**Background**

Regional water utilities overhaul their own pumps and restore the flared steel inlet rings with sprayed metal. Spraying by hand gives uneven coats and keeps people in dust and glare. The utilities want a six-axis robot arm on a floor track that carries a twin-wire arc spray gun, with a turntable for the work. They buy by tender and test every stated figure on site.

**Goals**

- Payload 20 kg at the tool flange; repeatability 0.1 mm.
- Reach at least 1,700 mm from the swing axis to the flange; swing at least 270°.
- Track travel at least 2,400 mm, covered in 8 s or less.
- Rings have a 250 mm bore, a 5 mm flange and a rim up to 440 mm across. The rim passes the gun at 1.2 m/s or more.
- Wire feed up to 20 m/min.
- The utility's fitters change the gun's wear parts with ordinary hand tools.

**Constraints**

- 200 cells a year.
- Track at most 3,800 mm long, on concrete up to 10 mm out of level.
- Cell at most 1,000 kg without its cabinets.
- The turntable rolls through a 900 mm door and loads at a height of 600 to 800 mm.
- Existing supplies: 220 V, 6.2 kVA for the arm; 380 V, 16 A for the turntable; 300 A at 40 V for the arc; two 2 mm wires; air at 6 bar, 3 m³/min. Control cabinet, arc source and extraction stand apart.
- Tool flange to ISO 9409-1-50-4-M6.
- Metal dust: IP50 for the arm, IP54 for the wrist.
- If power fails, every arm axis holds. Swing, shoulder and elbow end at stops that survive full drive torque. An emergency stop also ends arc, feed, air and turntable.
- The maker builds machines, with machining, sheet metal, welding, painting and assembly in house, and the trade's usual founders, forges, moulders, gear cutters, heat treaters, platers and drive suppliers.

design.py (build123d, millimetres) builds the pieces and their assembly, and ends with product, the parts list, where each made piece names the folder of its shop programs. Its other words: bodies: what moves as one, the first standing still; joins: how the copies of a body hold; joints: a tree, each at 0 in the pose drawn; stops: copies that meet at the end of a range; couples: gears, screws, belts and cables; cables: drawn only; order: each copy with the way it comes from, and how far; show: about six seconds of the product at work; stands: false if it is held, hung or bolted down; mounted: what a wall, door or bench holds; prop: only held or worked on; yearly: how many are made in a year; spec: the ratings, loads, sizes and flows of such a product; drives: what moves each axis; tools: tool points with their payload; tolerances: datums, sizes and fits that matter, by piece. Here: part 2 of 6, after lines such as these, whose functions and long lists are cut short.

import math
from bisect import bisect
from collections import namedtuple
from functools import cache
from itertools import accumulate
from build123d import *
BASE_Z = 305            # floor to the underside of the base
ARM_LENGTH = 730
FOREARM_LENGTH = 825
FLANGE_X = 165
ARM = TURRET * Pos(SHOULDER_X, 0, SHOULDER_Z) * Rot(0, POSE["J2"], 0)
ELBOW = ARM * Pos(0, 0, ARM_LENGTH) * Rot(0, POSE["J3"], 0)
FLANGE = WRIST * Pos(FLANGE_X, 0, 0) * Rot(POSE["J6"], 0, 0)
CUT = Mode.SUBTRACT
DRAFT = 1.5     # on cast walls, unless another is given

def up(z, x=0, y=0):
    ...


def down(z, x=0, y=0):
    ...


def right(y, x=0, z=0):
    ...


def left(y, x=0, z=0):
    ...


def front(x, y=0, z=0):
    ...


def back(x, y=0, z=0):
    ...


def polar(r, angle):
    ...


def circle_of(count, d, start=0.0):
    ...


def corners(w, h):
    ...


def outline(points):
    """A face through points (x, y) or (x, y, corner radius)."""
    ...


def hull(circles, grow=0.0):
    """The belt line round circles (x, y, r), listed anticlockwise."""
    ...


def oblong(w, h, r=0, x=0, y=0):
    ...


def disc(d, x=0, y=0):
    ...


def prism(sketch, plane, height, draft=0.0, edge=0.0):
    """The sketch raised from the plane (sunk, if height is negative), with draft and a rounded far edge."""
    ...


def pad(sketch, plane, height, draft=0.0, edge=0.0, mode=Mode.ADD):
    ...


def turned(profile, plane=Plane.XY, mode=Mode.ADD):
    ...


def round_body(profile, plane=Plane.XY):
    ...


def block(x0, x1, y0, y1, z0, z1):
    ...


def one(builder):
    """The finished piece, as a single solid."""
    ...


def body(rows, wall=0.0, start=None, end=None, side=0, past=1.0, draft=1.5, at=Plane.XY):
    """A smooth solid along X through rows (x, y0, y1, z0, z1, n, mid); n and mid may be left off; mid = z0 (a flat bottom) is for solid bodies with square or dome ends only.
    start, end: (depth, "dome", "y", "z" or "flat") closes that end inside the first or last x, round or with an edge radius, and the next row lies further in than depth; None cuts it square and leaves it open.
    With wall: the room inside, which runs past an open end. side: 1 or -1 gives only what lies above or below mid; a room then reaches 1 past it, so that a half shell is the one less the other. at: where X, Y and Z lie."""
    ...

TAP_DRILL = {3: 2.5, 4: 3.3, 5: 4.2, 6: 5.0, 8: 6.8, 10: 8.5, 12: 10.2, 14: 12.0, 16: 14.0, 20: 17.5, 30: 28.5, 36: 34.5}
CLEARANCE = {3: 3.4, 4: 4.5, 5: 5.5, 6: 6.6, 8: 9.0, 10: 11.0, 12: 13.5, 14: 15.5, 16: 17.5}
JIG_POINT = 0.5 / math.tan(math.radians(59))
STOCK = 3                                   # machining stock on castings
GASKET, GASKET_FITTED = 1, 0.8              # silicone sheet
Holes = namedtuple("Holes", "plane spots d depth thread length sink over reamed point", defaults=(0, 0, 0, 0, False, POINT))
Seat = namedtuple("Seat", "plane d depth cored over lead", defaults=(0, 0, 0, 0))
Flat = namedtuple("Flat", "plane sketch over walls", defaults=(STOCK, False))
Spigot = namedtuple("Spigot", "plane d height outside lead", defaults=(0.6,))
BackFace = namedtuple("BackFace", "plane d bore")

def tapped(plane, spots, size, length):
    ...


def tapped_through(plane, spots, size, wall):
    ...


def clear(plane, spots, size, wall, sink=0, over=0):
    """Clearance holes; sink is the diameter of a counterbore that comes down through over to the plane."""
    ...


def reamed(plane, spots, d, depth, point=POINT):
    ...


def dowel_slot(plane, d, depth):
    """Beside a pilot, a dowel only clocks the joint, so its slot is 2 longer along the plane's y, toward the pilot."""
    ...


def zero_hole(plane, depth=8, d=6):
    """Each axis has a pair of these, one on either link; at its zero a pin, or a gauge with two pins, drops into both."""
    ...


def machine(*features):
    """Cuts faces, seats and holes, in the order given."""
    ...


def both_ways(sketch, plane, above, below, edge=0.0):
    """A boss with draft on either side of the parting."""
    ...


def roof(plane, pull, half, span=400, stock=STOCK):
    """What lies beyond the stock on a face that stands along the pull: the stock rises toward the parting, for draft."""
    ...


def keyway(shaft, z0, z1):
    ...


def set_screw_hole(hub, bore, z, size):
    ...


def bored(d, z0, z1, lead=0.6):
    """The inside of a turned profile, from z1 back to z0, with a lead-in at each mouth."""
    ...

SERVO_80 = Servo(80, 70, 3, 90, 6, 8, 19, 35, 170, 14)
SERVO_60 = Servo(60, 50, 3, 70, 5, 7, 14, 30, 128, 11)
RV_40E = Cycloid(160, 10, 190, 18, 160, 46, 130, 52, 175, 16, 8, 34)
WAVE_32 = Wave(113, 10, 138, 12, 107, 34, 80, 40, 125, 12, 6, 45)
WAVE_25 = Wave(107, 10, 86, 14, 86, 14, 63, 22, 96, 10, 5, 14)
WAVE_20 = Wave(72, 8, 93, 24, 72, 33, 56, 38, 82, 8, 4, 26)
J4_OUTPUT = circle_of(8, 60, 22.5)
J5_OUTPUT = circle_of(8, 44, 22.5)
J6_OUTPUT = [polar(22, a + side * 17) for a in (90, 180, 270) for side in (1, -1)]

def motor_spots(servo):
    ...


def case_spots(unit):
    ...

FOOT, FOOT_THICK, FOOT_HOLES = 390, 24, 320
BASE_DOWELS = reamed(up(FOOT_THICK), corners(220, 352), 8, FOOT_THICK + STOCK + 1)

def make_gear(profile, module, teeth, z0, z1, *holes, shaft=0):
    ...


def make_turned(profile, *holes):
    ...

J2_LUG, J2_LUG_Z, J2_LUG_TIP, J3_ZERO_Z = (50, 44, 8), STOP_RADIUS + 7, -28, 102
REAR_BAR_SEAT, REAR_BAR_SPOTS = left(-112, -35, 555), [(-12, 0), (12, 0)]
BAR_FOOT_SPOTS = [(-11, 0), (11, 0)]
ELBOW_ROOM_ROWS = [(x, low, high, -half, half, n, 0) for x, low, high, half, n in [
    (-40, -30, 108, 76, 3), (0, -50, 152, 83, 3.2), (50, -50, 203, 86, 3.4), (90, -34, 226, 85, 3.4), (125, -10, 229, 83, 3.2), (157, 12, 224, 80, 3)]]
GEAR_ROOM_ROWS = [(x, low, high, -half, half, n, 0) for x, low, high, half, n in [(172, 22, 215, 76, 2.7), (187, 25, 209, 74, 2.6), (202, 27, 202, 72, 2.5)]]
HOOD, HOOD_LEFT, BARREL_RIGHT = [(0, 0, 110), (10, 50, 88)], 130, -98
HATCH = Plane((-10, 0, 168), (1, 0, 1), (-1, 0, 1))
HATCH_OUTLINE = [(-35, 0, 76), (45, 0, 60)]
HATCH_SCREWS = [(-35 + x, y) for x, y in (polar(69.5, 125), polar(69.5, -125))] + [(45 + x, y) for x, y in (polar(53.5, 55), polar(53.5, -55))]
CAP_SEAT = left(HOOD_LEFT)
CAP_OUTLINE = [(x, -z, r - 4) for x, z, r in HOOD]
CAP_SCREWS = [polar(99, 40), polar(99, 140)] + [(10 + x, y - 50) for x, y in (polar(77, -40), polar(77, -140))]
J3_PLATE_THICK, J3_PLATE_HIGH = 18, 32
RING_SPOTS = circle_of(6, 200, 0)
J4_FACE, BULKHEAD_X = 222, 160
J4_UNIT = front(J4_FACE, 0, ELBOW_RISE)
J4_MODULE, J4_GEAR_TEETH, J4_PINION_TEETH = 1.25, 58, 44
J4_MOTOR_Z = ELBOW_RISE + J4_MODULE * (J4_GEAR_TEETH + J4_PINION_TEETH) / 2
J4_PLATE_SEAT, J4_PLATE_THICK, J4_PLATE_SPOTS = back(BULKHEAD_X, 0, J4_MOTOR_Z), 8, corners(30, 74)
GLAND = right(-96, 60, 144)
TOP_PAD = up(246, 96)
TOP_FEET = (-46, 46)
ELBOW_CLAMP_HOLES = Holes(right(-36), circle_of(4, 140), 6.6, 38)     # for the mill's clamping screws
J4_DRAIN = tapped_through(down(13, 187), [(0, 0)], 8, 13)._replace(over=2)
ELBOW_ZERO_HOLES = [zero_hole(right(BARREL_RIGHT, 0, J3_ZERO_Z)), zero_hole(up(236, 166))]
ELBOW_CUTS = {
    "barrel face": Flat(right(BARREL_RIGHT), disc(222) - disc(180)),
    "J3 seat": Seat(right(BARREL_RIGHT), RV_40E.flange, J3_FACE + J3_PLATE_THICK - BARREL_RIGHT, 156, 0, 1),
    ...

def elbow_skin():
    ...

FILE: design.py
@cache
def elbow_prints():
    hatch = prism(hull(HATCH_OUTLINE, -13), HATCH.offset(-50), 85).cut(roof(HATCH.offset(25), (0, 1, 0), 63))
    return [prism(hull(CAP_OUTLINE, -13), CAP_SEAT.offset(-20), 48, 1.2), hatch,
            round_body([(0, -30), (106, -30), (106, 30), (0, 45)], J4_UNIT), round_body([(0, -51), (184, -51), (184, STOCK), (182, 28), (0, 28)], right(BARREL_RIGHT))]


@cache
def elbow_core():
    with BuildPart() as p:
        add(body(ELBOW_ROOM_ROWS, at=Plane.XZ))
        pad(hull(HOOD, -10), right(0), -HOOD_LEFT + 16, 1)
        pad(hull(HOOD, -17), right(2), 22)
        add(elbow_prints()[1])
        pad(disc(214), right(-20), 90, mode=CUT)
        pad(disc(92), GLAND.offset(-14), 20, mode=CUT)
        turned([(0, -30), (124, -30), (124, 36), (156, 36), (156, 50), (0, 50)], right(0))
        add(body(GEAR_ROOM_ROWS, at=Plane.XZ))
        turned([(0, 150), (54, 150), (54, BULKHEAD_X + 9), (66, BULKHEAD_X + 9), (66, J4_FACE - 18, 6), (0, J4_FACE - 18)], front(0, 0, J4_MOTOR_Z))
        add([elbow_prints()[k] for k in (0, 2, 3)])
    return one(p)


def make_elbow_housing():
    with BuildPart() as p:
        add(elbow_skin())
        add(elbow_core(), mode=CUT)
        machine(*ELBOW_CUTS.values(), ELBOW_CLAMP_HOLES, J4_DRAIN, *ELBOW_ZERO_HOLES)
    return one(p)


J3_PLATE_PROFILE = [(120, -J3_PLATE_HIGH), (120, -J3_PLATE_THICK), (188, -J3_PLATE_THICK), (189.95, 1 - J3_PLATE_THICK), (189.95, 0),
                    (162, 0), (RV_40E.pilot, -1), (RV_40E.pilot, -11), (SERVO_80.spigot, -11), (SERVO_80.spigot, 1 - J3_PLATE_HIGH), (72, -J3_PLATE_HIGH)]
J3_PLATE_HOLES = {"reducer screw holes": clear(down(-J3_PLATE_THICK), case_spots(RV_40E), 8, J3_PLATE_THICK), "motor holes": tapped(down(-J3_PLATE_HIGH), motor_spots(SERVO_80), 6, 14),
                  "grease hole": tapped_through(down(-J3_PLATE_HIGH), [(50, 0)], 8, J3_PLATE_HIGH - 11)}
RING_THICK = 6.35
RING_HOLES = clear(up(RING_THICK), RING_SPOTS, 4, RING_THICK)


def make_flat(sketch, thickness, *holes):
    with BuildPart() as p:
        pad(sketch, up(0), thickness)
        machine(*holes)
    return one(p)


def make_j3_motor_plate():
    return make_turned(J3_PLATE_PROFILE, *J3_PLATE_HOLES.values())


def guard_ring_outline():
    return disc(214) + oblong(24, 30, 4, 0, J3_ZERO_Z + 1) - disc(RV_40E.body + 1) - disc(7, 0, J3_ZERO_Z)


def make_j3_guard_ring():
    return make_flat(guard_ring_outline(), RING_THICK, RING_HOLES)


Cover = namedtuple("Cover", "circles height draft edge spots")
COVER_WALL, COVER_SEAT, ELBOW_GASKET, FORK_GASKET = 2.8, 3.4, 12, 9
MOTOR_CAP, REAR_COVER = Cover(CAP_OUTLINE, 82, 19, 12, CAP_SCREWS), Cover(HATCH_OUTLINE, 28, 24, 8, HATCH_SCREWS)


def cover_form(cover, wall=0.0):
    """The outside of a cover, with a niche for each M4 screw; with wall, the room inside."""
    with BuildPart() as p:
        pad(hull(cover.circles, -wall / math.cos(math.radians(cover.draft))), up(0), cover.height - wall, cover.draft, cover.edge - wall)
        for x, y in cover.spots:
            cx, cy, _ = min(cover.circles, key=lambda c: abs(math.hypot(x - c[0], y - c[1]) - c[2]))
            out = Vector(x - cx, y - cy).normalized()
            pad(hull([(x, y, 4.4), (x + 14 * out.X, y + 14 * out.Y, 7)], wall), up(-1 if wall else COVER_SEAT), cover.height + 2, -DRAFT, mode=CUT)
    return one(p)


def make_cover(cover):
    with BuildPart() as p:
        add(cover_form(cover))
        add(cover_form(cover, COVER_WALL), mode=CUT)
        pad(Sketch() + [disc(CLEARANCE[4], *spot) for spot in cover.spots], up(0), COVER_SEAT, mode=CUT)
    return one(p)


def gasket_outline(cover, wide):
    return hull(cover.circles) - hull(cover.circles, -wide) - [disc(CLEARANCE[4], *spot) for spot in cover.spots]


def make_cap_gasket():
    return make_flat(gasket_outline(MOTOR_CAP, ELBOW_GASKET), GASKET)


def make_rear_cover_gasket():
    return make_flat(gasket_outline(REAR_COVER, ELBOW_GASKET), GASKET)


def make_j3_motor_cap():
    return make_cover(MOTOR_CAP)


def make_elbow_rear_cover():
    return make_cover(REAR_COVER)


# ---------------------------------------------------------------- J4 but for its band
J4_PLATE_PROFILE = [(92, 0), (92, J4_PLATE_THICK), (59.96, J4_PLATE_THICK), (59.96, 11.4), (58.8, 12), *bored(SERVO_60.spigot, 0, 12)]
J4_PLATE_HOLES = {"screw holes": clear(down(0), [(v, u) for u, v in J4_PLATE_SPOTS], 5, J4_PLATE_THICK), "motor holes": tapped_through(down(0), motor_spots(SERVO_60), 5, J4_PLATE_THICK)}
J4_PINION_PROFILE = [(30, 0), (30, 13), (57.5, 13), (57.5, 26), *bored(14, 0, 26)]
J4_PINION_HOLE = set_screw_hole(30, 14, 8, 4)
J4_GEAR_X, J4_GEAR_WIDE = 172, 26
J4_GEAR_PROFILE = [(75, 0), (75, 12), (61, 12), (61, J4_GEAR_WIDE), *bored(WAVE_32.shaft, 0, J4_GEAR_WIDE)]
J4_GEAR_HOLE = set_screw_hole(61, WAVE_32.shaft, 19, 6)
J4_SEAL = (42, 32, 0, 7)    # in the band, on the sleeve: keeps the grease out of the forearm
SLEEVE_PROFILE = [(29, 0), (30.06, 1), (30.06, 10), (J4_SEAL[1], 10), (J4_SEAL[1], 111), (30, 114), (28, 114), (26, 113), (26, 1), (27.4, 0)]
FOREARM_X = 277
BAND, BAND_SPIGOT, FOREARM_SPOTS, FOREARM_DOWEL = 152, 84, circle_of(6, 126, 0), (0, -63)
BAND_WEB = J4_FACE + WAVE_32.face
BAND_PROFILE = [(BAND, J4_FACE + 1), (BAND, FOREARM_X), (BAND_SPIGOT - 0.04, FOREARM_X), (BAND_SPIGOT - 0.04, FOREARM_X + 3.4), (BAND_SPIGOT - 1.2, FOREARM_X + 4),
                *bored(28, FOREARM_X - 2, FOREARM_X + 4, 1), (36, FOREARM_X - 2),      # this lip shuts the cable sleeve in
                (36, BAND_WEB + J4_SEAL[3]), (J4_SEAL[0], BAND_WEB + J4_SEAL[3]), (J4_SEAL[0], BAND_WEB + 0.6), (J4_SEAL[0] + 1.2, BAND_WEB),
                (WAVE_32.hub, BAND_WEB), (WAVE_32.hub, BAND_WEB - 2.4), (WAVE_32.hub + 1.2, BAND_WEB - 3), (142, BAND_WEB - 3), (142, J4_FACE + 1)]
BAND_HOLES = {"output screw holes": clear(up(FOREARM_X + 4), J4_OUTPUT, 8, FOREARM_X + 4 - BAND_WEB), "forearm holes": tapped_through(up(FOREARM_X), FOREARM_SPOTS, 8, FOREARM_X + 3 - BAND_WEB),
              "dowel hole": reamed(up(FOREARM_X), [FOREARM_DOWEL], 6, 8, JIG_POINT), "zero hole": zero_hole(left(BAND / 2, 0, FOREARM_X - 8))}


def make_j4_motor_plate():
    return make_turned(J4_PLATE_PROFILE, *J4_PLATE_HOLES.values())


def make_j4_pinion():
    return make_gear(J4_PINION_PROFILE, J4_MODULE, J4_PINION_TEETH, 13, 26, J4_PINION_HOLE, shaft=14)


def make_j4_gear():
    return make_gear(J4_GEAR_PROFILE, J4_MODULE, J4_GEAR_TEETH, 0, 12, J4_GEAR_HOLE, shaft=WAVE_32.shaft)


def make_j4_cable_sleeve():
    return make_turned(SLEEVE_PROFILE)


def make_j4_band():
    return make_turned(BAND_PROFILE, *BAND_HOLES.values())


# ---------------------------------------------------------------- forearm tube and wrist fork
NECK_X, NECK_SPIGOT, NECK_SPOTS, NECK_DOWEL = 562, 50, circle_of(6, 66, 30), (33, 0)
TUBE_CUTS = {
    "flange face": Flat(back(FOREARM_X), disc(154) - disc(70), 5),
    "flange pilot": Seat(back(FOREARM_X), BAND_SPIGOT, 5, 78, 0, 1),
    "spigot end": Flat(front(NECK_X + 4), disc(92), 4.5),
    "spigot": Spigot(front(NECK_X), NECK_SPIGOT - 0.04, 4, 92),
    "flange holes": clear(front(FOREARM_X + 12), FOREARM_SPOTS, 8, 13, 14, 36),
    "neck holes": tapped(front(NECK_X), NECK_SPOTS, 6, 15.5),
    "flange dowel slot": dowel_slot(back(FOREARM_X, *FOREARM_DOWEL), 6, 9),
    "neck dowel hole": reamed(front(NECK_X), [NECK_DOWEL], 5, 6),
}


@cache
def tube_skin():
    with BuildPart() as p:
        turned([(0, FOREARM_X - 8), (150, FOREARM_X - 8), (150, 298, 10), (101, 326, 70), (75, 538, 14), (88, 548, 6), (88, NECK_X + 12), (0, NECK_X + 12)], front(0))
        add([roof(back(FOREARM_X), (0, 0, 1), 75), roof(front(NECK_X + 4), (0, 0, 1), 44)], mode=CUT)
    return one(p)


@cache
def tube_core():
    return round_body([(0, 225), (78, 237), (78, 300), (84, 335, 30), (61, 526, 10), (38, 540), (38, 600), (0, 606)], front(0))


def make_forearm_tube():
    with BuildPart() as p:
        add(tube_skin())
        add(tube_core(), mode=CUT)
        machine(*TUBE_CUTS.values())
    return one(p)


BELT_PITCH, BELT_TEETH, BELT_WIDE, SMALL_TEETH, LARGE_TEETH = 5, 85, 8, 25, 30
BELT_SPAN = round((BELT_TEETH - (SMALL_TEETH + LARGE_TEETH) / 2) * BELT_PITCH / 2 - 0.05, 1)
J5_MOTOR_X = FOREARM_LENGTH - BELT_SPAN
CHEEK, CHEEK_INSIDE, CHEEK_SEAT, WEB_X = 82, 49, 66, 735
FORK_OUTLINE = [(FOREARM_LENGTH, 0, 64), (J5_MOTOR_X, 0, 57)]
COVER_SPOTS = [(FOREARM_LENGTH + x, y) for x, y in (polar(59.3, a) for a in (0, 108, -108))] + [(J5_MOTOR_X + x, y) for x, y in (polar(52.5, a) for a in (112, -112))]
J5_UNIT = left(-CHEEK_SEAT, FOREARM_LENGTH)
J5_MOTOR = right(-CHEEK_SEAT, J5_MOTOR_X)
J5_PLATE_SPOTS, J5_PLATE_THICK = corners(18, 78), 6.35
TRUNNION_SEAT, TRUNNION_SPOTS = left(CHEEK_SEAT, FOREARM_LENGTH), circle_of(4, 76, 45)
JUNCTION, JUNCTION_SIZE, JUNCTION_SPOTS = left(CHEEK_SEAT, 750), (30, 24, 13), [(0, 7), (0, -7)]      # where the leads of J5 and J6 plug into the harness
WRIST_CLIP, WRIST_CLIP_SIZE = Plane(left(CHEEK_SEAT, 774, 16).location * Rot(0, 0, 90)), (10, 14)      # holds the J6 leads where their loop begins
FORK_ZERO_HOLE = zero_hole(up(FORK_OUTLINE[0][2], FOREARM_LENGTH, 62))
SHOULDER_ROWS = [(590, -50, 50, -50, 50, 2, 0), (612, -60, 60, -51, 51, 2.6, 0), (640, -74, 74, -52, 52, 4, 0), (676, -77, 77, -53, 53, 5, 0)]
FORK_CUTS = {
    "neck face": Flat(back(NECK_X), disc(108), 4.5),
    "neck bore": Seat(back(NECK_X), NECK_SPIGOT, 20, 44, 0, 1),
    "screw face": BackFace(front(NECK_X + 16), 78, NECK_SPIGOT),
    "neck screw holes": clear(back(NECK_X), NECK_SPOTS, 6, 17),
    "neck dowel slot": dowel_slot(Plane(back(NECK_X, *NECK_DOWEL).location * Rot(0, 0, 90)), 5, 7),
    "belt side": Flat(right(-CHEEK), hull(FORK_OUTLINE, 2), 4.5),
    "reducer seat": Seat(right(-CHEEK_SEAT, FOREARM_LENGTH), 109, 0, 80, CHEEK - CHEEK_SEAT),
    "reducer pilot": Seat(right(-CHEEK_SEAT, FOREARM_LENGTH), WAVE_25.body, 18, 80, 0, 1),
    "motor plate seat": Seat(J5_MOTOR, 96, 0, 56, CHEEK - CHEEK_SEAT),
    "reducer holes": tapped(right(-CHEEK_SEAT, FOREARM_LENGTH), case_spots(WAVE_25), 5, 11.5),
    "motor plate holes": tapped(J5_MOTOR, J5_PLATE_SPOTS, 4, 8),
    "belt cover holes": tapped(right(-CHEEK), COVER_SPOTS, 4, 8),
    "cable side": Flat(left(CHEEK), hull(FORK_OUTLINE, 2), 4.5),
    "cable way": Flat(left(CHEEK_SEAT), hull([(FOREARM_LENGTH, 0, 46), (J5_MOTOR_X, 0, 40)]), CHEEK - CHEEK_SEAT, 19.05),
    "trunnion bore": Seat(TRUNNION_SEAT, 64, 18, 58, 0, 1),
    "trunnion holes": tapped(TRUNNION_SEAT, TRUNNION_SPOTS, 4, 8),
    "junction holes": tapped(JUNCTION, JUNCTION_SPOTS, 4, 8.5),
    "clip hole": tapped(WRIST_CLIP, [(0, 0)], 6, 9.5),
    "side cover holes": tapped(left(CHEEK), COVER_SPOTS, 4, 8),
}


@cache
def fork_skin():
    pull = (0, 0, 1)
    with BuildPart() as p:
        pad(hull(FORK_OUTLINE), right(CHEEK + 10), 2 * CHEEK + 20)
        gap = oblong(200, 2 * CHEEK_INSIDE, 12, WEB_X + 100)
        pad(gap, up(0), 70, -DRAFT, mode=CUT)
        pad(gap, up(0), -70, -DRAFT, mode=CUT)
        add(body(SHOULDER_ROWS))
        turned([(0, NECK_X - 8), (104, NECK_X - 8), (104, 640), (0, 640)], front(0))
        add([roof(right(-CHEEK, 750), pull, 64), roof(left(CHEEK, 750), pull, 64), roof(back(NECK_X), pull, 52)], mode=CUT)
    return one(p)


@cache
def fork_prints():
    pull = (0, 0, 1)
    window = prism(hull([(J5_MOTOR_X + x, z, 9) for x, z in ((25, 24), (-36, 24), (-36, -24), (25, -24))]), right(CHEEK + 28), 2 * CHEEK + 56)
    return [window, round_body([(0, 520), (44, 526), (44, NECK_X + 19), (0, NECK_X + 19)], front(0)), round_body([(0, 700), (80, 700), (80, WEB_X + 22), (0, WEB_X + 32)], front(0)),
            round_body([(0, -CHEEK - 38), (80, -CHEEK - 28), (80, -30), (58, -20), (58, CHEEK + 28), (0, CHEEK + 36)], left(0, FOREARM_LENGTH))]


@cache
def fork_cores():
    with BuildPart() as p:
        pad(oblong(84, 92, 30, J5_MOTOR_X), right(68), 118)
        turned([(0, NECK_X + 19), (84, NECK_X + 19, 2), (84, 660), (0, 660)], front(0))
        add(fork_prints()[:3])
    return one(p), fork_prints()[3]


def make_wrist_fork():
    with BuildPart() as p:
        add(fork_skin())
        add(fork_cores(), mode=CUT)
        machine(*FORK_CUTS.values(), FORK_ZERO_HOLE)
    return one(p)


BELT_COVER, SIDE_COVER = Cover(FORK_OUTLINE, 24, 6, 9, COVER_SPOTS), Cover(FORK_OUTLINE, 10, 6, 5, COVER_SPOTS)


def make_cover_gasket():
    return make_flat(gasket_outline(SIDE_COVER, FORK_GASKET), GASKET)


def make_belt_cover():
    return make_cover(BELT_COVER)


def make_side_cover():
    return make_cover(SIDE_COVER)


# ---------------------------------------------------------------- J5 belt stage and wrist but for body and flange
J5_PLATE_HOLES = tapped_through(down(0), motor_spots(SERVO_60), 5, J5_PLATE_THICK)
PULLEY_HUB, PULLEY_HIGH, PULLEY_Y, GROOVE, GROOVE_DEEP = 8, 19, -77, 3.175, 2.1
PULLEY_HOLE = set_screw_hole(26, 14, PULLEY_HUB / 2, 4)
WASHER_THICK = 1.52
WRIST_BEARING = (60, 78, 10)    # 6812
WRIST_HALF, WRIST_END = 47, 95
# The reducer's bearing alone locates the wrist. The trunnion slides into its 6812 with retaining compound, 1 short of its shoulder, and centres itself on it before its screws are tightened
TRUNNION_SHOULDER = WRIST_HALF + 1 - CHEEK_SEAT
TRUNNION_PROFILE = [(86, 6), (86, 0), (63.4, 0), (63.4, TRUNNION_SHOULDER + 0.6), (62.2, TRUNNION_SHOULDER), (59.97, TRUNNION_SHOULDER), (59.97, -28.4), (58.8, -29), (50, -29), (48, -28), (48, 3), (54, 6)]
TRUNNION_HOLES = clear(up(6), TRUNNION_SPOTS, 4, 6)


def j5_plate_outline():
    slots = [oblong(8.5, CLEARANCE[4], 2.2, x, y) for x, y in J5_PLATE_SPOTS]
    return disc(92) - disc(SERVO_60.spigot + 0.3) - slots


def make_j5_motor_plate():
    return make_flat(j5_plate_outline(), J5_PLATE_THICK, J5_PLATE_HOLES)


def pulley_tip(teeth):
    return round(teeth * BELT_PITCH / math.pi - 1.14, 2)    # HTD 5M


def pulley_profile(teeth):
    tip = pulley_tip(teeth)
    return [(26, 0), (26, PULLEY_HUB), (tip + 5, PULLEY_HUB), (tip + 5, PULLEY_HUB + 1.5), (tip, PULLEY_HUB + 1.5), (tip, PULLEY_HIGH), *bored(14, 0, PULLEY_HIGH)]


def make_pulley(teeth):
    floor = pulley_tip(teeth) / 2 - GROOVE_DEEP + GROOVE / 2
    with BuildPart() as p:
        turned(pulley_profile(teeth))
        with BuildSketch(up(PULLEY_HUB + 1.5)):
            with PolarLocations(floor + 2, teeth):
                SlotCenterToCenter(4, GROOVE)
        extrude(amount=PULLEY_HIGH, mode=CUT)
        machine(PULLEY_HOLE)
        keyway(14, -1, PULLEY_HIGH + 1)
    return one(p)


def make_motor_pulley():
    return make_pulley(SMALL_TEETH)


def make_reducer_pulley():
    return make_pulley(LARGE_TEETH)


def pulley_flange_outline():
    return disc(round(pulley_tip(SMALL_TEETH)) + 5) - disc(CLEARANCE[5])


def make_pulley_flange():
    return make_flat(pulley_flange_outline(), WASHER_THICK)


def make_wrist_trunnion():
    return make_turned(TRUNNION_PROFILE, TRUNNION_HOLES)


J5_OUTPUT_Y = WAVE_25.face - CHEEK_SEAT
ADAPTER_SPOTS, ADAPTER_PILOT, ADAPTER_THICK, J6_MOTOR_X = corners(74, 80), 82, 12, 80
J6_UNIT = front(WRIST_END + ADAPTER_THICK)
J6_MOTOR = Plane((J6_MOTOR_X, 0, 0), (0, 0, -1), (1, 0, 0))
WRIST_ZERO_HOLE = zero_hole(up(58, 0, 20))
WRIST_CUTS = {
    "front face": Flat(front(WRIST_END), oblong(98, 106, 4) - oblong(50, 60, 10), 4.5),
    "adapter pilot": Seat(front(WRIST_END), ADAPTER_PILOT, 16, 66, 0, 1),
    "adapter holes": tapped(front(WRIST_END), ADAPTER_SPOTS, 5, 11),
    "reducer pilot": Seat(right(-WRIST_HALF), WAVE_25.hub, WRIST_HALF + J5_OUTPUT_Y, 0, 0, 0.6),
    "reducer screw holes": clear(right(J5_OUTPUT_Y), J5_OUTPUT, 6, 10),
    "bearing seat": Seat(left(WRIST_HALF), WRIST_BEARING[1] - 0.03, WRIST_BEARING[2], 72, 0, 0.6),
    "screw face": Seat(left(-37), 57, 0, 0, 2.5),
}


@cache
def wrist_skin():
    with BuildPart() as p:
        both_ways(hull([(0, 0, 58), (104, -38, 12), (104, 38, 12)]), right(0), WRIST_HALF, WRIST_HALF, 5)
        add(roof(front(WRIST_END), (0, 1, 0), WRIST_HALF), mode=CUT)
    return one(p)


@cache
def wrist_prints():
    return [prism(oblong(69.6, 84, 14), front(-36), WRIST_END + 66), round_body([(0, 20), (72, 20), (72, WRIST_HALF), (70.5, WRIST_HALF + 22), (0, WRIST_HALF + 22)], left(0))]


@cache
def wrist_core():
    with BuildPart() as p:
        add(wrist_prints())
        pad(disc(100) & oblong(60, 80, 0, -40), right(32), 64)
        add(prism(disc(200) - disc(100) - oblong(120, 220, 0, 60), right(40), 80), mode=CUT)
    return one(p)


def make_wrist_body():
    with BuildPart() as p:
        add(wrist_skin())
        add(wrist_core(), mode=CUT)
        machine(*WRIST_CUTS.values(), WRIST_ZERO_HOLE)
    return one(p)


ADAPTER_OUTLINE, ADAPTER_REAR = (92, 98, 9), J6_MOTOR_X - WRIST_END
ADAPTER_ZERO_HOLE = zero_hole(front(ADAPTER_OUTLINE[0] / 2, 0, ADAPTER_THICK / 2), 5, 4)
ADAPTER_CUTS = {
    "reducer pilot": Seat(up(ADAPTER_THICK), WAVE_20.pilot, WAVE_20.lip + 1, 0, 0, 0.6),
    "reducer holes": tapped(up(ADAPTER_THICK), case_spots(WAVE_20), 4, 7.5),
    "screw holes": clear(up(ADAPTER_THICK - 5), ADAPTER_SPOTS, 5, ADAPTER_THICK - 5, 9.5, 5),
    "pilot": Spigot(down(0), ADAPTER_PILOT - 0.04, -ADAPTER_REAR, 138),
    "motor pilot": Seat(down(ADAPTER_REAR), SERVO_60.spigot, 19, 0, 0, 0.6),
    "motor holes": tapped(down(ADAPTER_REAR), motor_spots(SERVO_60), 5, 10.5),
}


def make_j6_adapter():
    with BuildPart() as p:
        pad(oblong(*ADAPTER_OUTLINE), up(ADAPTER_REAR), ADAPTER_THICK - ADAPTER_REAR)
        machine(*ADAPTER_CUTS.values(), ADAPTER_ZERO_HOLE)
    return one(p)


# ISO 9409-1-50-4-M6; z = 0 is the tool face.
TOOL_SPOTS, TOOL_PIN = circle_of(4, 50, 45), (25, 0)
FLANGE_BACK = WRIST_END + ADAPTER_THICK + WAVE_20.face - FLANGE_X
FLANGE_PROFILE = [(63, FLANGE_BACK - 3), (63, -0.6), (61.8, 0), (32.7, 0), (31.5, -0.6), (31.5, -6), (16, -6), (16, FLANGE_BACK),
                  (WAVE_20.hub, FLANGE_BACK), (WAVE_20.hub, FLANGE_BACK - 2.4), (WAVE_20.hub + 1.2, FLANGE_BACK - 3)]
FLANGE_HOLES = {"output screw holes": clear(up(-7), J6_OUTPUT, 5, -7 - FLANGE_BACK, 9.5, 7), "tool holes": tapped(up(0), TOOL_SPOTS, 6, 11), "pin hole": reamed(up(0), [TOOL_PIN], 6, 8)}
FLANGE_ZERO_HOLE = zero_hole(front(63 / 2, 0, -15.5), 5, 4)


def make_tool_flange():
    return make_turned(FLANGE_PROFILE, *FLANGE_HOLES.values(), FLANGE_ZERO_HOLE)


# ---------------------------------------------------------------- bent strips
Strip = namedtuple("Strip", "legs angles thickness radius width holes")     # holes: leg, along it, across, diameter


def leg_planes(strip):
    """The underside of each straight leg, at its start; the first leg runs along +x and bends fold up."""
    planes, at = [], Location()
    for length, angle in zip(strip.legs, [*strip.angles, 0]):
        planes.append(Plane(at))
        lift = strip.radius + strip.thickness
        at = at * Pos(length, 0, lift) * Rot(0, -angle, 0) * Pos(0, 0, -lift)
    return planes


def make_bent(strip, *holes):
    t, planes = strip.thickness, leg_planes(strip)
    with BuildPart() as p:
        for k, (plane, length) in enumerate(zip(planes, strip.legs)):
            pad(oblong(length, strip.width, 0, length / 2) - [disc(d, u, v) for leg, u, v, d in strip.holes if leg == k], plane, t)
            if k < len(strip.angles):
                end = Plane(plane.from_local_coords((length, 0, t / 2)), plane.y_dir, plane.x_dir)
                revolve(end * oblong(strip.width, t), Axis(plane.from_local_coords((length, 0, t + strip.radius)), -plane.y_dir), strip.angles[k])
        machine(*holes)
    return one(p)


# ---------------------------------------------------------------- floor track
BED_X0, BED_X1 = -825, 2605
BED_WIDE, BED_HIGH, BED_WALL, BED_CORNER, BED_TOP = 400, 180, 10, 18, 217
BED_MIDDLE = BED_TOP - BED_HIGH / 2
RAIL_Y, RAIL_WIDE, RAIL_HIGH, RAIL_X0, RAIL_X1 = 155, 34, 29, -775, 2555    # size 35 profile rail
RAIL_PITCH, RACK_PITCH = 80, 140
RAIL_SPOTS = [(RAIL_X0 + 25 + RAIL_PITCH * k, 0) for k in range(42)]
RAIL_STRIP = (24, 0.2)      # covers the rail's screws, so that the blocks' wipers shut out the dust
RACK_Y, RACK_SIDE, RACK_PINION = 104, 24, 60
RACK_SPOTS = [(RAIL_X0 + 55 + RACK_PITCH * k, 2) for k in range(24)]
# Flat bars are welded to the tube, then milled and tapped in line. Rack and far rail lie against the two sides of one rib; the near rail is set parallel to them
SEAT_THICK, SEAT_RIB, SEAT_X0, SEAT_LENGTH = 12, 4, RAIL_X0 - 15, 1120      # three lengths a side, for the mill's travel
SEAT_Z, NEAR_SEAT, FAR_SEAT, SEAT_RIB_Y = BED_TOP + SEAT_THICK, (-180, -130), (80, 180), (RACK_Y + RACK_SIDE / 2, RAIL_Y - RAIL_WIDE / 2)
SEAT_PLACES = [Pos(SEAT_X0 + SEAT_LENGTH * k, 0, BED_TOP) for k in range(3)]


def seat_holes(spots, y, size):
    return tapped_through(up(SEAT_THICK), [(x - SEAT_X0, y + v) for x, v in spots if x < SEAT_X0 + SEAT_LENGTH], size, SEAT_THICK)


NEAR_SEAT_HOLES = {"rail holes": seat_holes(RAIL_SPOTS, -RAIL_Y, 8)}
FAR_SEAT_HOLES = {"rail holes": seat_holes(RAIL_SPOTS, RAIL_Y, 8), "rack holes": seat_holes(RACK_SPOTS, RACK_Y, 6)}
RAIL_SCREW_SPOTS, RACK_SCREW_SPOTS = [(x, side * RAIL_Y) for side in (-1, 1) for x, _ in RAIL_SPOTS], [(x, RACK_Y + y) for x, y in RACK_SPOTS]
TRAY_SCREW_Z, TRAY_LENGTH = 187, (BED_X1 - BED_X0) / 2
TRAY_PITCH = TRAY_LENGTH / 5
TRAY = Strip([62, 67, 36], [90, 90], 1.52, 2, TRAY_LENGTH - 2, [(0, 12, TRAY_PITCH * k, CLEARANCE[6]) for k in range(-2, 3)])
TRAY_PLACES = [Plane((BED_X0 + TRAY_LENGTH * k, -BED_WIDE / 2, TRAY_SCREW_Z + 12), (0, 0, -1), (0, -1, 0)).location for k in (0.5, 1.5)]
BLOCK_SPOTS, BLOCK_HOLES, BLOCK_HIGH = corners(320, 2 * RAIL_Y), corners(50, 50), 48
CARRIAGE_Z, CARRIAGE_X0, CARRIAGE_X1, CARRIAGE_WIDE = SEAT_Z + BLOCK_HIGH, -205, 400, 430
TRACK_DRIVE = (320, RACK_Y - RACK_SIDE / 2 + 2 - RACK_PINION / 2)
GEARBOX_SPOTS, GEARBOX_HIGH, GEARBOX_PILOT, GEARBOX_NOSE, GEARBOX_SHAFT = circle_of(4, 120, 45), 122, 90, 30, 32
TRACK_ZERO, TRACK_CLIP = (260, -60), (265, -185)
BUFFER_HIGH, BUFFER_Z, BRACKET_X = 35, 290, 25
BRACKET = (100, 75, 12, 100)    # angle: upright, foot, wall, length
BRACKET_PLACES = [Pos(BED_X0 + BRACKET_X, 0, BED_TOP), Pos(BED_X1 - BRACKET_X, 0, BED_TOP) * Rot(0, 0, 180)]
BRACKET_FOOT_HOLES = clear(up(BRACKET[2]), [(50, -28), (50, 28)], 10, BRACKET[2])
BRACKET_BUFFER_HOLE = tapped_through(front(BRACKET[2], 0, BUFFER_Z - BED_TOP), [(0, 0)], 10, BRACKET[2])
TRACK_RANGE = [BED_X0 + BRACKET_X + BRACKET[2] + BUFFER_HIGH - CARRIAGE_X0, BED_X1 - BRACKET_X - BRACKET[2] - BUFFER_HIGH - CARRIAGE_X1]
BED_HOLES = {
    "tap clearance": Holes(up(BED_TOP), RAIL_SCREW_SPOTS + RACK_SCREW_SPOTS, 11, BED_WALL + 1),     # under the seats
    "zero hole": zero_hole(up(BED_TOP, *TRACK_ZERO), BED_WALL + 1),
    "bracket holes": tapped_through(up(BED_TOP), [tuple((at * Pos(x, y)).position)[:2] for at in BRACKET_PLACES for x, y in BRACKET_FOOT_HOLES.spots], 10, BED_WALL),
    "earth hole": tapped_through(right(-BED_WIDE / 2), [(-330, 90)], 8, BED_WALL),
    "tray holes": tapped_through(right(-BED_WIDE / 2, 0, TRAY_SCREW_Z), [(BED_X0 + TRAY_PITCH * (k + 0.5), 0) for k in range(10)], 6, BED_WALL),
}
END_THICK, GUSSET_THICK = 6.35, 12.7
FOOT_BAR, FOOT_Z, FOOT_STUD = (150, 175, 25), 55, 128
FOOT_PLACES = [Pos(-670 + 780 * k, side * BED_WIDE / 2, FOOT_Z) * Rot(0, 0, 90 - 90 * side) for side in (-1, 1) for k in range(5)]
# Each foot stands on a hollow levelling screw, through which an M16 screw draws it down on its pad. A stop of J2 at peak torque lifts a foot with 6.5 kN, and its M20 anchor with 25 kN
FOOT_HOLE = tapped_through(up(FOOT_BAR[2]), [(0, FOOT_STUD)], 30, FOOT_BAR[2])._replace(point=0)
FLOOR_PAD, PAD_MIDDLE, STUD_LENGTH, STUD_HEAD = (100, 180, 30), 45, 95, 14
PAD_HOLES = {"anchor hole": Holes(up(FLOOR_PAD[2]), [(0, 100)], 22, FLOOR_PAD[2] + 1), "hold-down hole": tapped_through(up(FLOOR_PAD[2]), [(0, 0)], 16, FLOOR_PAD[2])}
CARRIAGE_THICK = BASE_Z - CARRIAGE_Z
CARRIAGE_CUTS = {
    "gearbox pilot": Seat(up(CARRIAGE_THICK, *TRACK_DRIVE), GEARBOX_PILOT, CARRIAGE_THICK + 0.5, 0, 0, 1),
    "gearbox holes": tapped(up(CARRIAGE_THICK, *TRACK_DRIVE), GEARBOX_SPOTS, 8, 17),
    "clip hole": tapped(up(CARRIAGE_THICK), [TRACK_CLIP], 6, 10),
    "base holes": tapped_through(up(CARRIAGE_THICK), corners(FOOT_HOLES, FOOT_HOLES), 16, CARRIAGE_THICK),
    "dowel holes": reamed(up(CARRIAGE_THICK), [(-y, x) for x, y in BASE_DOWELS.spots[::2]], 8, 12),
    "block holes": clear(up(CARRIAGE_THICK - 9), [(x + u, y + v) for x, y in BLOCK_SPOTS for u, v in BLOCK_HOLES], 8, CARRIAGE_THICK - 9, 14, 9),
    "zero hole": zero_hole(up(CARRIAGE_THICK, *TRACK_ZERO), CARRIAGE_THICK + 1),
}


def bed_section(wall=0):
    return oblong(BED_WIDE - 2 * wall, BED_HIGH - 2 * wall, BED_CORNER - wall)


def make_track_bed():
    with BuildPart() as p:
        pad(bed_section() - bed_section(BED_WALL), front(BED_X0, 0, BED_MIDDLE), BED_X1 - BED_X0)
        machine(*BED_HOLES.values())
    return one(p)


def make_near_rail_seat():
    with BuildPart() as p:
        add(block(0, SEAT_LENGTH, *NEAR_SEAT, 0, SEAT_THICK))
        machine(*NEAR_SEAT_HOLES.values())
    return one(p)


def make_far_rail_seat():
    with BuildPart() as p:
        add([block(0, SEAT_LENGTH, *FAR_SEAT, 0, SEAT_THICK), block(0, SEAT_LENGTH, *SEAT_RIB_Y, SEAT_THICK, SEAT_THICK + SEAT_RIB)])
        machine(*FAR_SEAT_HOLES.values())
    return one(p)


def bed_end_outline():
    return bed_section(3) - disc(12, 0, -60)


def make_bed_end_plate():
    return make_flat(bed_end_outline(), END_THICK)


def make_foot_plate():
    return make_flat(oblong(*FOOT_BAR[:2], 0, 0, FOOT_BAR[1] / 2), FOOT_BAR[2], FOOT_HOLE)


def gusset_outline():
    return outline([(0, 0), (FOOT_STUD, 0), (FOOT_STUD, 12), (50, 50), (0, 50)])


def make_foot_gusset():
    return make_flat(gusset_outline(), GUSSET_THICK)


def make_floor_pad():
    return make_flat(oblong(*FLOOR_PAD[:2], 0, 0, PAD_MIDDLE), FLOOR_PAD[2], *PAD_HOLES.values())


def make_cable_tray():
    return make_bent(TRAY)


def make_angle(upright, foot, wall, length, *holes):
    with BuildPart() as p:
        pad(outline([(0, 0), (foot, 0), (foot, wall), (wall, wall), (wall, upright), (0, upright)]), right(length / 2), length)
        machine(*holes)
    return one(p)


def make_buffer_bracket():
    return make_angle(*BRACKET, BRACKET_FOOT_HOLES, BRACKET_BUFFER_HOLE)


def carriage_outline():
    return oblong(CARRIAGE_X1 - CARRIAGE_X0, CARRIAGE_WIDE, 0, (CARRIAGE_X0 + CARRIAGE_X1) / 2)


def make_carriage():
    return make_flat(carriage_outline(), CARRIAGE_THICK, *CARRIAGE_CUTS.values())


# ---------------------------------------------------------------- hose bars
BAR, BAR_WALL, TOP_BAR_LENGTH, REAR_BAR_LENGTH = 26.9, 2.6, 700, 118
BAR_PIN, BAR_PIN_LENGTH, BAR_PIN_IN = 10, 70, 10
BAR_FOOT, BAR_FOOT_HOLE_X = (45, 45, 7, 52), 28
BAR_FOOT_HOLES = clear(up(BAR_FOOT[2]), [(BAR_FOOT_HOLE_X, u) for u, _ in BAR_FOOT_SPOTS], 6, BAR_FOOT[2])
BAR_FOOT_EYE = Holes(back(0, 0, 22), [(0, 0)], 9, BAR_FOOT[2] + 1)
ON_FOOT = Pos(BAR_FOOT[2] / 2, 0, BAR_FOOT[0] + BAR / 2 - 0.02)
TOP_FOOT_PLACES = [ELBOW * TOP_PAD.location * Pos(BAR_FOOT_HOLE_X, y) * Rot(0, 0, 180) for y in TOP_FEET]
# The rear bar stands 216 from J3, outside the 185 that the harness and its gland sweep
REAR_BAR_AT, REAR_BRACKET_WIDE, REAR_BRACKET_THICK = (-215, ARM_LENGTH + 18), 30, 6.35
TOP_BAR_PLACE = ELBOW * TOP_PAD.location * Pos(BAR_FOOT_HOLE_X, 0) * Rot(0, 0, 180) * ON_FOOT
REAR_BAR_PLACE = ARM * Pos(REAR_BAR_AT[0], REAR_BAR_SEAT.origin.Y - REAR_BAR_LENGTH / 2, REAR_BAR_AT[1]) * Rot(0, 0, 180)


def pin_holes(length, ends):
    return Holes(up(BAR / 2), [(0, end * (length / 2 - BAR_PIN_IN)) for end in ends], BAR_PIN + 0.2, BAR + 1)


TOP_BAR_HOLES, REAR_BAR_HOLES = pin_holes(TOP_BAR_LENGTH, (-1, 1)), pin_holes(REAR_BAR_LENGTH, (1,))


def make_top_hose_bar():
    with BuildPart() as p:
        pad(disc(BAR) - disc(BAR - 2 * BAR_WALL), left(-TOP_BAR_LENGTH / 2), TOP_BAR_LENGTH)
        machine(TOP_BAR_HOLES)
    return one(p)


def make_rear_hose_bar():
    with BuildPart() as p:
        pad(disc(BAR) - disc(BAR - 2 * BAR_WALL), left(-REAR_BAR_LENGTH / 2), REAR_BAR_LENGTH)
        machine(REAR_BAR_HOLES)
    return one(p)


def rear_bracket_outline():
    """Drawn on its seat: rearward, up at 45 degrees, and straight up to the bar."""
    x, y, _ = REAR_BAR_SEAT.to_local_coords(Vector(REAR_BAR_AT[0], 0, REAR_BAR_AT[1]))
    half, knee = REAR_BRACKET_WIDE / 2, -35
    mitre, bend = half * math.tan(math.radians(22.5)), x - knee
    band = outline([(24, half, 6), (knee - mitre, half, 40), (x - half, bend + mitre, 40), (x - half, y), (x + half, y), (x + half, bend - mitre, 10), (knee + mitre, -half, 10), (24, -half, 6)])
    return band + disc(BAR + 9, x, y) - [disc(CLEARANCE[6], *s) for s in REAR_BAR_SPOTS]


def make_rear_bar_bracket():
    return make_flat(rear_bracket_outline(), REAR_BRACKET_THICK)


def make_bar_foot():
    return make_angle(*BAR_FOOT, BAR_FOOT_HOLES, BAR_FOOT_EYE)


def make_bar_pin():
    return make_flat(disc(BAR_PIN), BAR_PIN_LENGTH)


# ---------------------------------------------------------------- spray gun: z up from the mouth, x to the right, y to the rear
TOOL = FLANGE * front(0).location       # z out of the tool face
GUN_SHEET = 7.94
GUN_TILT, GUN_AT = 24, (-353, -10, 180)
GUN_IN_TOOL = Plane(GUN_AT, (0, 1, 0), (math.sin(math.radians(GUN_TILT)), 0, -math.cos(math.radians(GUN_TILT))))
GUN = TOOL * GUN_IN_TOOL.location
SHIELD = (240, 170, 3, -66)
GUN_REAR, HANGER_X, HANGER_WIDE, CLAMP_Z = 66, 80, 40, (76, 122)
HANGER_CORNER = GUN_AT[0] + (GUN_REAR + GUN_SHEET + (GUN_AT[2] - GUN_SHEET) * math.sin(math.radians(GUN_TILT))) / math.cos(math.radians(GUN_TILT))

HANGER_START, HANGER_BEND = -105, 12
HANGER_SETBACK = (HANGER_BEND + GUN_SHEET) * math.tan(math.radians(45 - GUN_TILT / 2))
HANGER_CORNER_Z = GUN_IN_TOOL.to_local_coords(Vector(HANGER_CORNER, 0, GUN_SHEET)).Z
HANGER = Strip([HANGER_START - HANGER_CORNER - HANGER_SETBACK, HANGER_CORNER_Z - HANGER_SETBACK - CLAMP_Z[0] + 16], [90 - GUN_TILT], GUN_SHEET, HANGER_BEND, HANGER_WIDE, [])
HANGER_PLACE = Pos(HANGER_START, GUN_AT[1] + HANGER_X, GUN_SHEET) * Rot(0, 0, 180)
HANGER_HOLES = {"shield holes": tapped_through(down(0), [(16, 0), (62, 0)], 6, GUN_SHEET),
                "clamp holes": tapped_through(leg_planes(HANGER)[1].offset(GUN_SHEET), [(HANGER_CORNER_Z - HANGER_SETBACK - z, 0) for z in CLAMP_Z], 6, GUN_SHEET)}
SHIELD_SPOTS = [(HANGER_START - u, GUN_AT[1] + HANGER_X) for u, _ in HANGER_HOLES["shield holes"].spots]
SHIELD_HOLES = [clear(up(GUN_SHEET), TOOL_SPOTS + SHIELD_SPOTS, 6, GUN_SHEET), Holes(up(GUN_SHEET), [TOOL_PIN], 6.2, GUN_SHEET + 1)]
WIRE_X, WIRE, ARC_Z, TUBE_SLOPE = 30, 2, 10, 11.5
HEAD_Z, HEAD_TOP, HEAD_SIZE, CAP_THREAD, CAP_SPIGOT, CAP_DEEP = 48, 118, (64, 50), 36, 9, 13.5
FOOT_TOP, FEED_AXIS, FEED_MOTOR_Y, BRIDGE_Z, BRIDGE_TOP, WEB_HALF = 138, (18, 185), 38, 212, 232, 13.5
FEED_ROLLER, LEVER_THICK, LEVER_PIVOT, THUMB_Z = 36, 12.7, (-12, 152), 222
PIVOT_SLEEVE = (8, 5.3, 0, 13)      # 0.3 longer than the lever is thick, so that the lever swings
PRESSURE_AXIS = (FEED_AXIS[0] - FEED_ROLLER / 2 - WIRE / 2 - 8, FEED_AXIS[1])
LEVER_X = WEB_HALF + LEVER_THICK / 2
HEAD_SPOTS, FEED_MOTOR_SPOTS, GUN_PLATE_SPOTS = [(-26, 17), (26, 17)], [(-10, 44), (10, 44)], [(-24, 128), (24, 128)]
TUBE_TOP, TUBE_SHOULDER, CONTACT_TUBE = 134, 57, 8      # the wire pushes each tube down on its shoulder
TUBE_PLANES = [Plane(Pos(0, 0, ARC_Z) * Rot(0, side * TUBE_SLOPE, 0)) for side in (-1, 1)]
# Each pole's 300 A goes from its lug into the end of a copper block, in whose reamed cross hole a flat-point set screw beds the contact tube with 2 N m
TERMINAL_Z, FLAG_RISE, CONTACT_BLOCK, CONTACT_BLOCK_Y, LUG_THICK = 90, 19, 16, (-9, 32), 3
TERMINALS = [(side * (TERMINAL_Z - ARC_Z) * math.tan(math.radians(TUBE_SLOPE)), TERMINAL_Z) for side in (-1, 1)]
CONTACT_BLOCK_HOLES = [reamed(left(CONTACT_BLOCK / 2), [(0, 0)], CONTACT_TUBE + 0.03, CONTACT_BLOCK + 1), Holes(up(CONTACT_BLOCK_Y[1]), [(0, 0)], TAP_DRILL[8], 33.9, 8, 32, point=JIG_POINT)]
GAS_Z, GAS_WAY, HOSE_Y = 70, 8, 38      # compressed air atomises the melt; no fuel is burnt with it
HEAD_REAR = left(HEAD_SIZE[1] / 2)
HEAD_CUTS = {
    "cap thread": Holes(down(HEAD_Z), [(0, 0)], TAP_DRILL[CAP_THREAD], CAP_DEEP, CAP_THREAD, CAP_DEEP - 2.3, point=0),
    "body holes": tapped(up(HEAD_TOP), HEAD_SPOTS, 5, 11.5),
}
HEAD_DRILLINGS = {
    "gas way": Holes(down(HEAD_Z + CAP_DEEP), [(0, 0)], GAS_WAY, 11, point=JIG_POINT),
    **{f"tube bore {k + 1}": Holes(plane.offset(TUBE_TOP - 20), [(0, 0)], CONTACT_TUBE + 0.1, TUBE_TOP - 20 - TUBE_SHOULDER, point=JIG_POINT) for k, plane in enumerate(TUBE_PLANES)},
    **{f"tip hole {k + 1}": Holes(plane.offset(TUBE_SHOULDER), [(0, 0)], 6.2, 7) for k, plane in enumerate(TUBE_PLANES)},
    "block holes": Holes(HEAD_REAR, [(x, -z) for x, z in TERMINALS], CONTACT_BLOCK + 0.5, HEAD_SIZE[1] / 2 - CONTACT_BLOCK_Y[0] + 0.5, point=JIG_POINT),
    "gas hole": Holes(HEAD_REAR, [(0, -GAS_Z)], TAP_DRILL[12], 26, 12, 23, point=JIG_POINT),
    "cover hole": tapped(HEAD_REAR, [(0, -TERMINAL_Z)], 4, 12),
}
# The cover shuts the terminals in against the head and the body, with a rib between the poles
TERMINAL_COVER_Z, TERMINAL_COVER_HIGH, TERMINAL_COVER_WALL = (79, HEAD_TOP - 0.5), 25, 2.5
TERMINAL_COVER_HOLE = clear(up(TERMINAL_COVER_HIGH), [(0, -TERMINAL_Z)], 4, TERMINAL_COVER_HIGH)
GUN_FRONT, LUG_HALF, WINDOW_CORNER = -24, 8, 5.6
BESIDE_WEB = lambda z0, z1: Sketch() + [oblong(50, abs(z1 - z0), WINDOW_CORNER, side * (WEB_HALF + 25), (z0 + z1) / 2) for side in (-1, 1)]
GUN_BODY_CUTS = {
    "motor room": Flat(left(LUG_HALF), oblong(110, 120, 0, 0, -FOOT_TOP - 60), GUN_REAR - LUG_HALF, 19.05),
    "back of the web": Flat(left(0), oblong(110, BRIDGE_Z - FOOT_TOP, 0, 0, -(BRIDGE_Z + FOOT_TOP) / 2) + oblong(48, 60, 0, 0, -BRIDGE_Z - 10), LUG_HALF, 11.113),
    "lever rooms": Flat(right(-LUG_HALF), BESIDE_WEB(FOOT_TOP, BRIDGE_TOP + 14), -LUG_HALF - GUN_FRONT, 11.113),
    "roller windows": Flat(right(1), BESIDE_WEB(FOOT_TOP, BRIDGE_Z), LUG_HALF + 1, 11.113),
}
GUN_BODY_HOLES = [
    tapped(left(GUN_REAR), [(x, -z) for x, z in GUN_PLATE_SPOTS], 5, 13.5),
    tapped_through(up(BRIDGE_TOP), [(-WIRE_X, 0), (WIRE_X, 0)], 8, BRIDGE_TOP - BRIDGE_Z),
    tapped_through(right(-LUG_HALF), [(-LEVER_X, THUMB_Z), (LEVER_X, THUMB_Z)], 4, LUG_HALF),
    tapped_through(front(WEB_HALF), [LEVER_PIVOT], 5, 2 * WEB_HALF),
    clear(down(HEAD_TOP), [(x, -y) for x, y in HEAD_SPOTS], 5, FOOT_TOP - HEAD_TOP),
    Holes(down(HEAD_TOP), [(-24, 0), (24, 0)], 14, FOOT_TOP - HEAD_TOP + 6),
]
FEED_MOTOR_SCREWS = clear(down(HEAD_TOP + 5), [(x, -y) for x, y in FEED_MOTOR_SPOTS], 5, FOOT_TOP - HEAD_TOP - 5, 9.5, 5)
# The pressure rollers ride on the live wires, so their levers are of laminate
LEVER_HOLES = [tapped_through(up(LEVER_THICK), [PRESSURE_AXIS], 5, LEVER_THICK), Holes(up(LEVER_THICK), [LEVER_PIVOT], PIVOT_SLEEVE[0] + 0.1, LEVER_THICK + 1),
               Holes(back(-26, THUMB_Z, LEVER_THICK / 2), [(0, 0)], 5.5, 17)]
# The two wires are the arc's two poles, so each steel roller sits on a hub of acetal. Its groove grips the wire's flanks
ROLLER_WIDE, ROLLER_SEAT, ROLLER_HUB, ROLLER_SPOTS = 7, 16, (32, 16.5), circle_of(3, 25, 30)
ROLLER_PROFILE = [(FEED_ROLLER, 0), (FEED_ROLLER, ROLLER_WIDE), *bored(ROLLER_SEAT, 0, ROLLER_WIDE, 0.4)]
ROLLER_GROOVE = (FEED_ROLLER - 3, ROLLER_WIDE / 2, 0.6)   # 60 degrees: its floor's diameter, height and width
ROLLER_HOLES = clear(up(ROLLER_WIDE), ROLLER_SPOTS, 3, ROLLER_WIDE)
ROLLER_HUB_PROFILE = [(ROLLER_SEAT - 1, 0), (ROLLER_SEAT - 0.1, 0.5), (ROLLER_SEAT - 0.1, ROLLER_WIDE), (ROLLER_HUB[0], ROLLER_WIDE), ROLLER_HUB, *bored(10, 0, ROLLER_HUB[1], 0.4)]
ROLLER_HUB_HOLES = [set_screw_hole(ROLLER_HUB[0], 10, 12, 4), tapped_through(up(ROLLER_HUB[1]), ROLLER_SPOTS, 3, ROLLER_HUB[1] - ROLLER_WIDE)]
TUBE_TIP, TUBE_BORE = 20, WIRE + 0.3
CONTACT_PROFILE = [(4, TUBE_TIP), (6, 26), (6, TUBE_SHOULDER - 0.6), (CONTACT_TUBE, TUBE_SHOULDER), (CONTACT_TUBE, TUBE_TOP), (TUBE_BORE, TUBE_TOP), (TUBE_BORE, TUBE_TIP)]
CONTACT_MOUTH = Holes(up(TUBE_TOP), [(0, 0)], 5.5, 2, point=JIG_POINT)
# All the air passes the tips in the nozzle's cone and leaves by its 7 mm mouth, round the wires and 6.5 behind the arc: 2.6 m3 a minute at 6 bar
NOZZLE_Z, NOZZLE_HIGH, NOZZLE_MOUTH, CAP_INSIDE = 16.5, 15.5, 7, 29
NOZZLE_PROFILE = [(CAP_INSIDE - 1, 0), (CAP_INSIDE + 0.06, 0.5), (CAP_INSIDE + 0.06, NOZZLE_HIGH), (27, NOZZLE_HIGH), (NOZZLE_MOUTH, 1), (NOZZLE_MOUTH, 0)]
# Saddle and strap grip the hoses, so that these don't pull on their terminals
CLEAT_X, CLEAT_Z, CLEAT_Y, CLEAT_THICK, CLEAT_SPOTS = -64, (42, 131), HOSE_Y - 5.5, 12.7, (48.5, 124.5)
SADDLE_HOLES = clear(front(GUN_REAR, 0, CLEAT_THICK / 2), [(z, 0) for z in CLEAT_SPOTS], 4, GUN_REAR - CLEAT_Y)
STRAP_HOLES = tapped_through(up(GUN_SHEET), [(CLEAT_X, z) for z in CLEAT_SPOTS], 4, GUN_SHEET)
GUN_PLATE_HOLES = [clear(up(GUN_SHEET), spots, size, GUN_SHEET) for spots, size in ((GUN_PLATE_SPOTS, 5), ([(HANGER_X, z) for z in CLAMP_Z], 6), (STRAP_HOLES.spots, 4))]
CAP_TOP, CAP_RELIEF = HEAD_Z + CAP_SPIGOT, (33.7, 2.5)      # diameter and width of the thread's relief
AIR_CAP_PROFILE = [(60, 0), (60, 2), (42, 18), (42, HEAD_Z), (CAP_THREAD, HEAD_Z), (CAP_THREAD, CAP_TOP - 1), (CAP_THREAD - 2, CAP_TOP),
                   (CAP_INSIDE + 1.2, CAP_TOP), (CAP_INSIDE, CAP_TOP - 0.6), (CAP_INSIDE, NOZZLE_Z), (26, NOZZLE_Z), (26, NOZZLE_Z - 1.5), (56, 0)]
SPRING = dict(wire=1.6, outer=10, active_coils=4.5, free_length=18.5, fitted_length=14)     # 113 N, which the lever makes 240 N on the wire


def shield_outline():
    return oblong(*SHIELD)


def make_spray_shield():
    return make_flat(shield_outline(), GUN_SHEET, *SHIELD_HOLES)


def make_gun_hanger():
    return make_bent(HANGER, *HANGER_HOLES.values())


def gun_plate_outline():
    return outline([(CLEAT_X - 9, CLEAT_Z[0] - 2, 4), (CLEAT_X + 9, CLEAT_Z[0] - 2, 4), (CLEAT_X + 9, 111, 8), (32, 111, 6), (56, 62, 6),
                    (HANGER_X + 18, 62, 6), (HANGER_X + 18, 150, 6), (44, 150, 6), (37, 143, 6), (-40, 143, 6), (CLEAT_X - 9, CLEAT_Z[1] + 4, 6)])


def make_gun_plate():
    return make_flat(gun_plate_outline(), GUN_SHEET, *GUN_PLATE_HOLES)


def saddle_outline():
    (z0, z1), floor = CLEAT_Z, CLEAT_Y + 12.5
    return outline([(CLEAT_Y, z0), (GUN_REAR, z0), (GUN_REAR, z1), (CLEAT_Y, z1), (CLEAT_Y, z1 - 14), (floor, z1 - 14, 6), (floor, z0 + 14, 6), (CLEAT_Y, z0 + 14)])


def make_hose_saddle():
    return make_flat(saddle_outline(), CLEAT_THICK, SADDLE_HOLES)
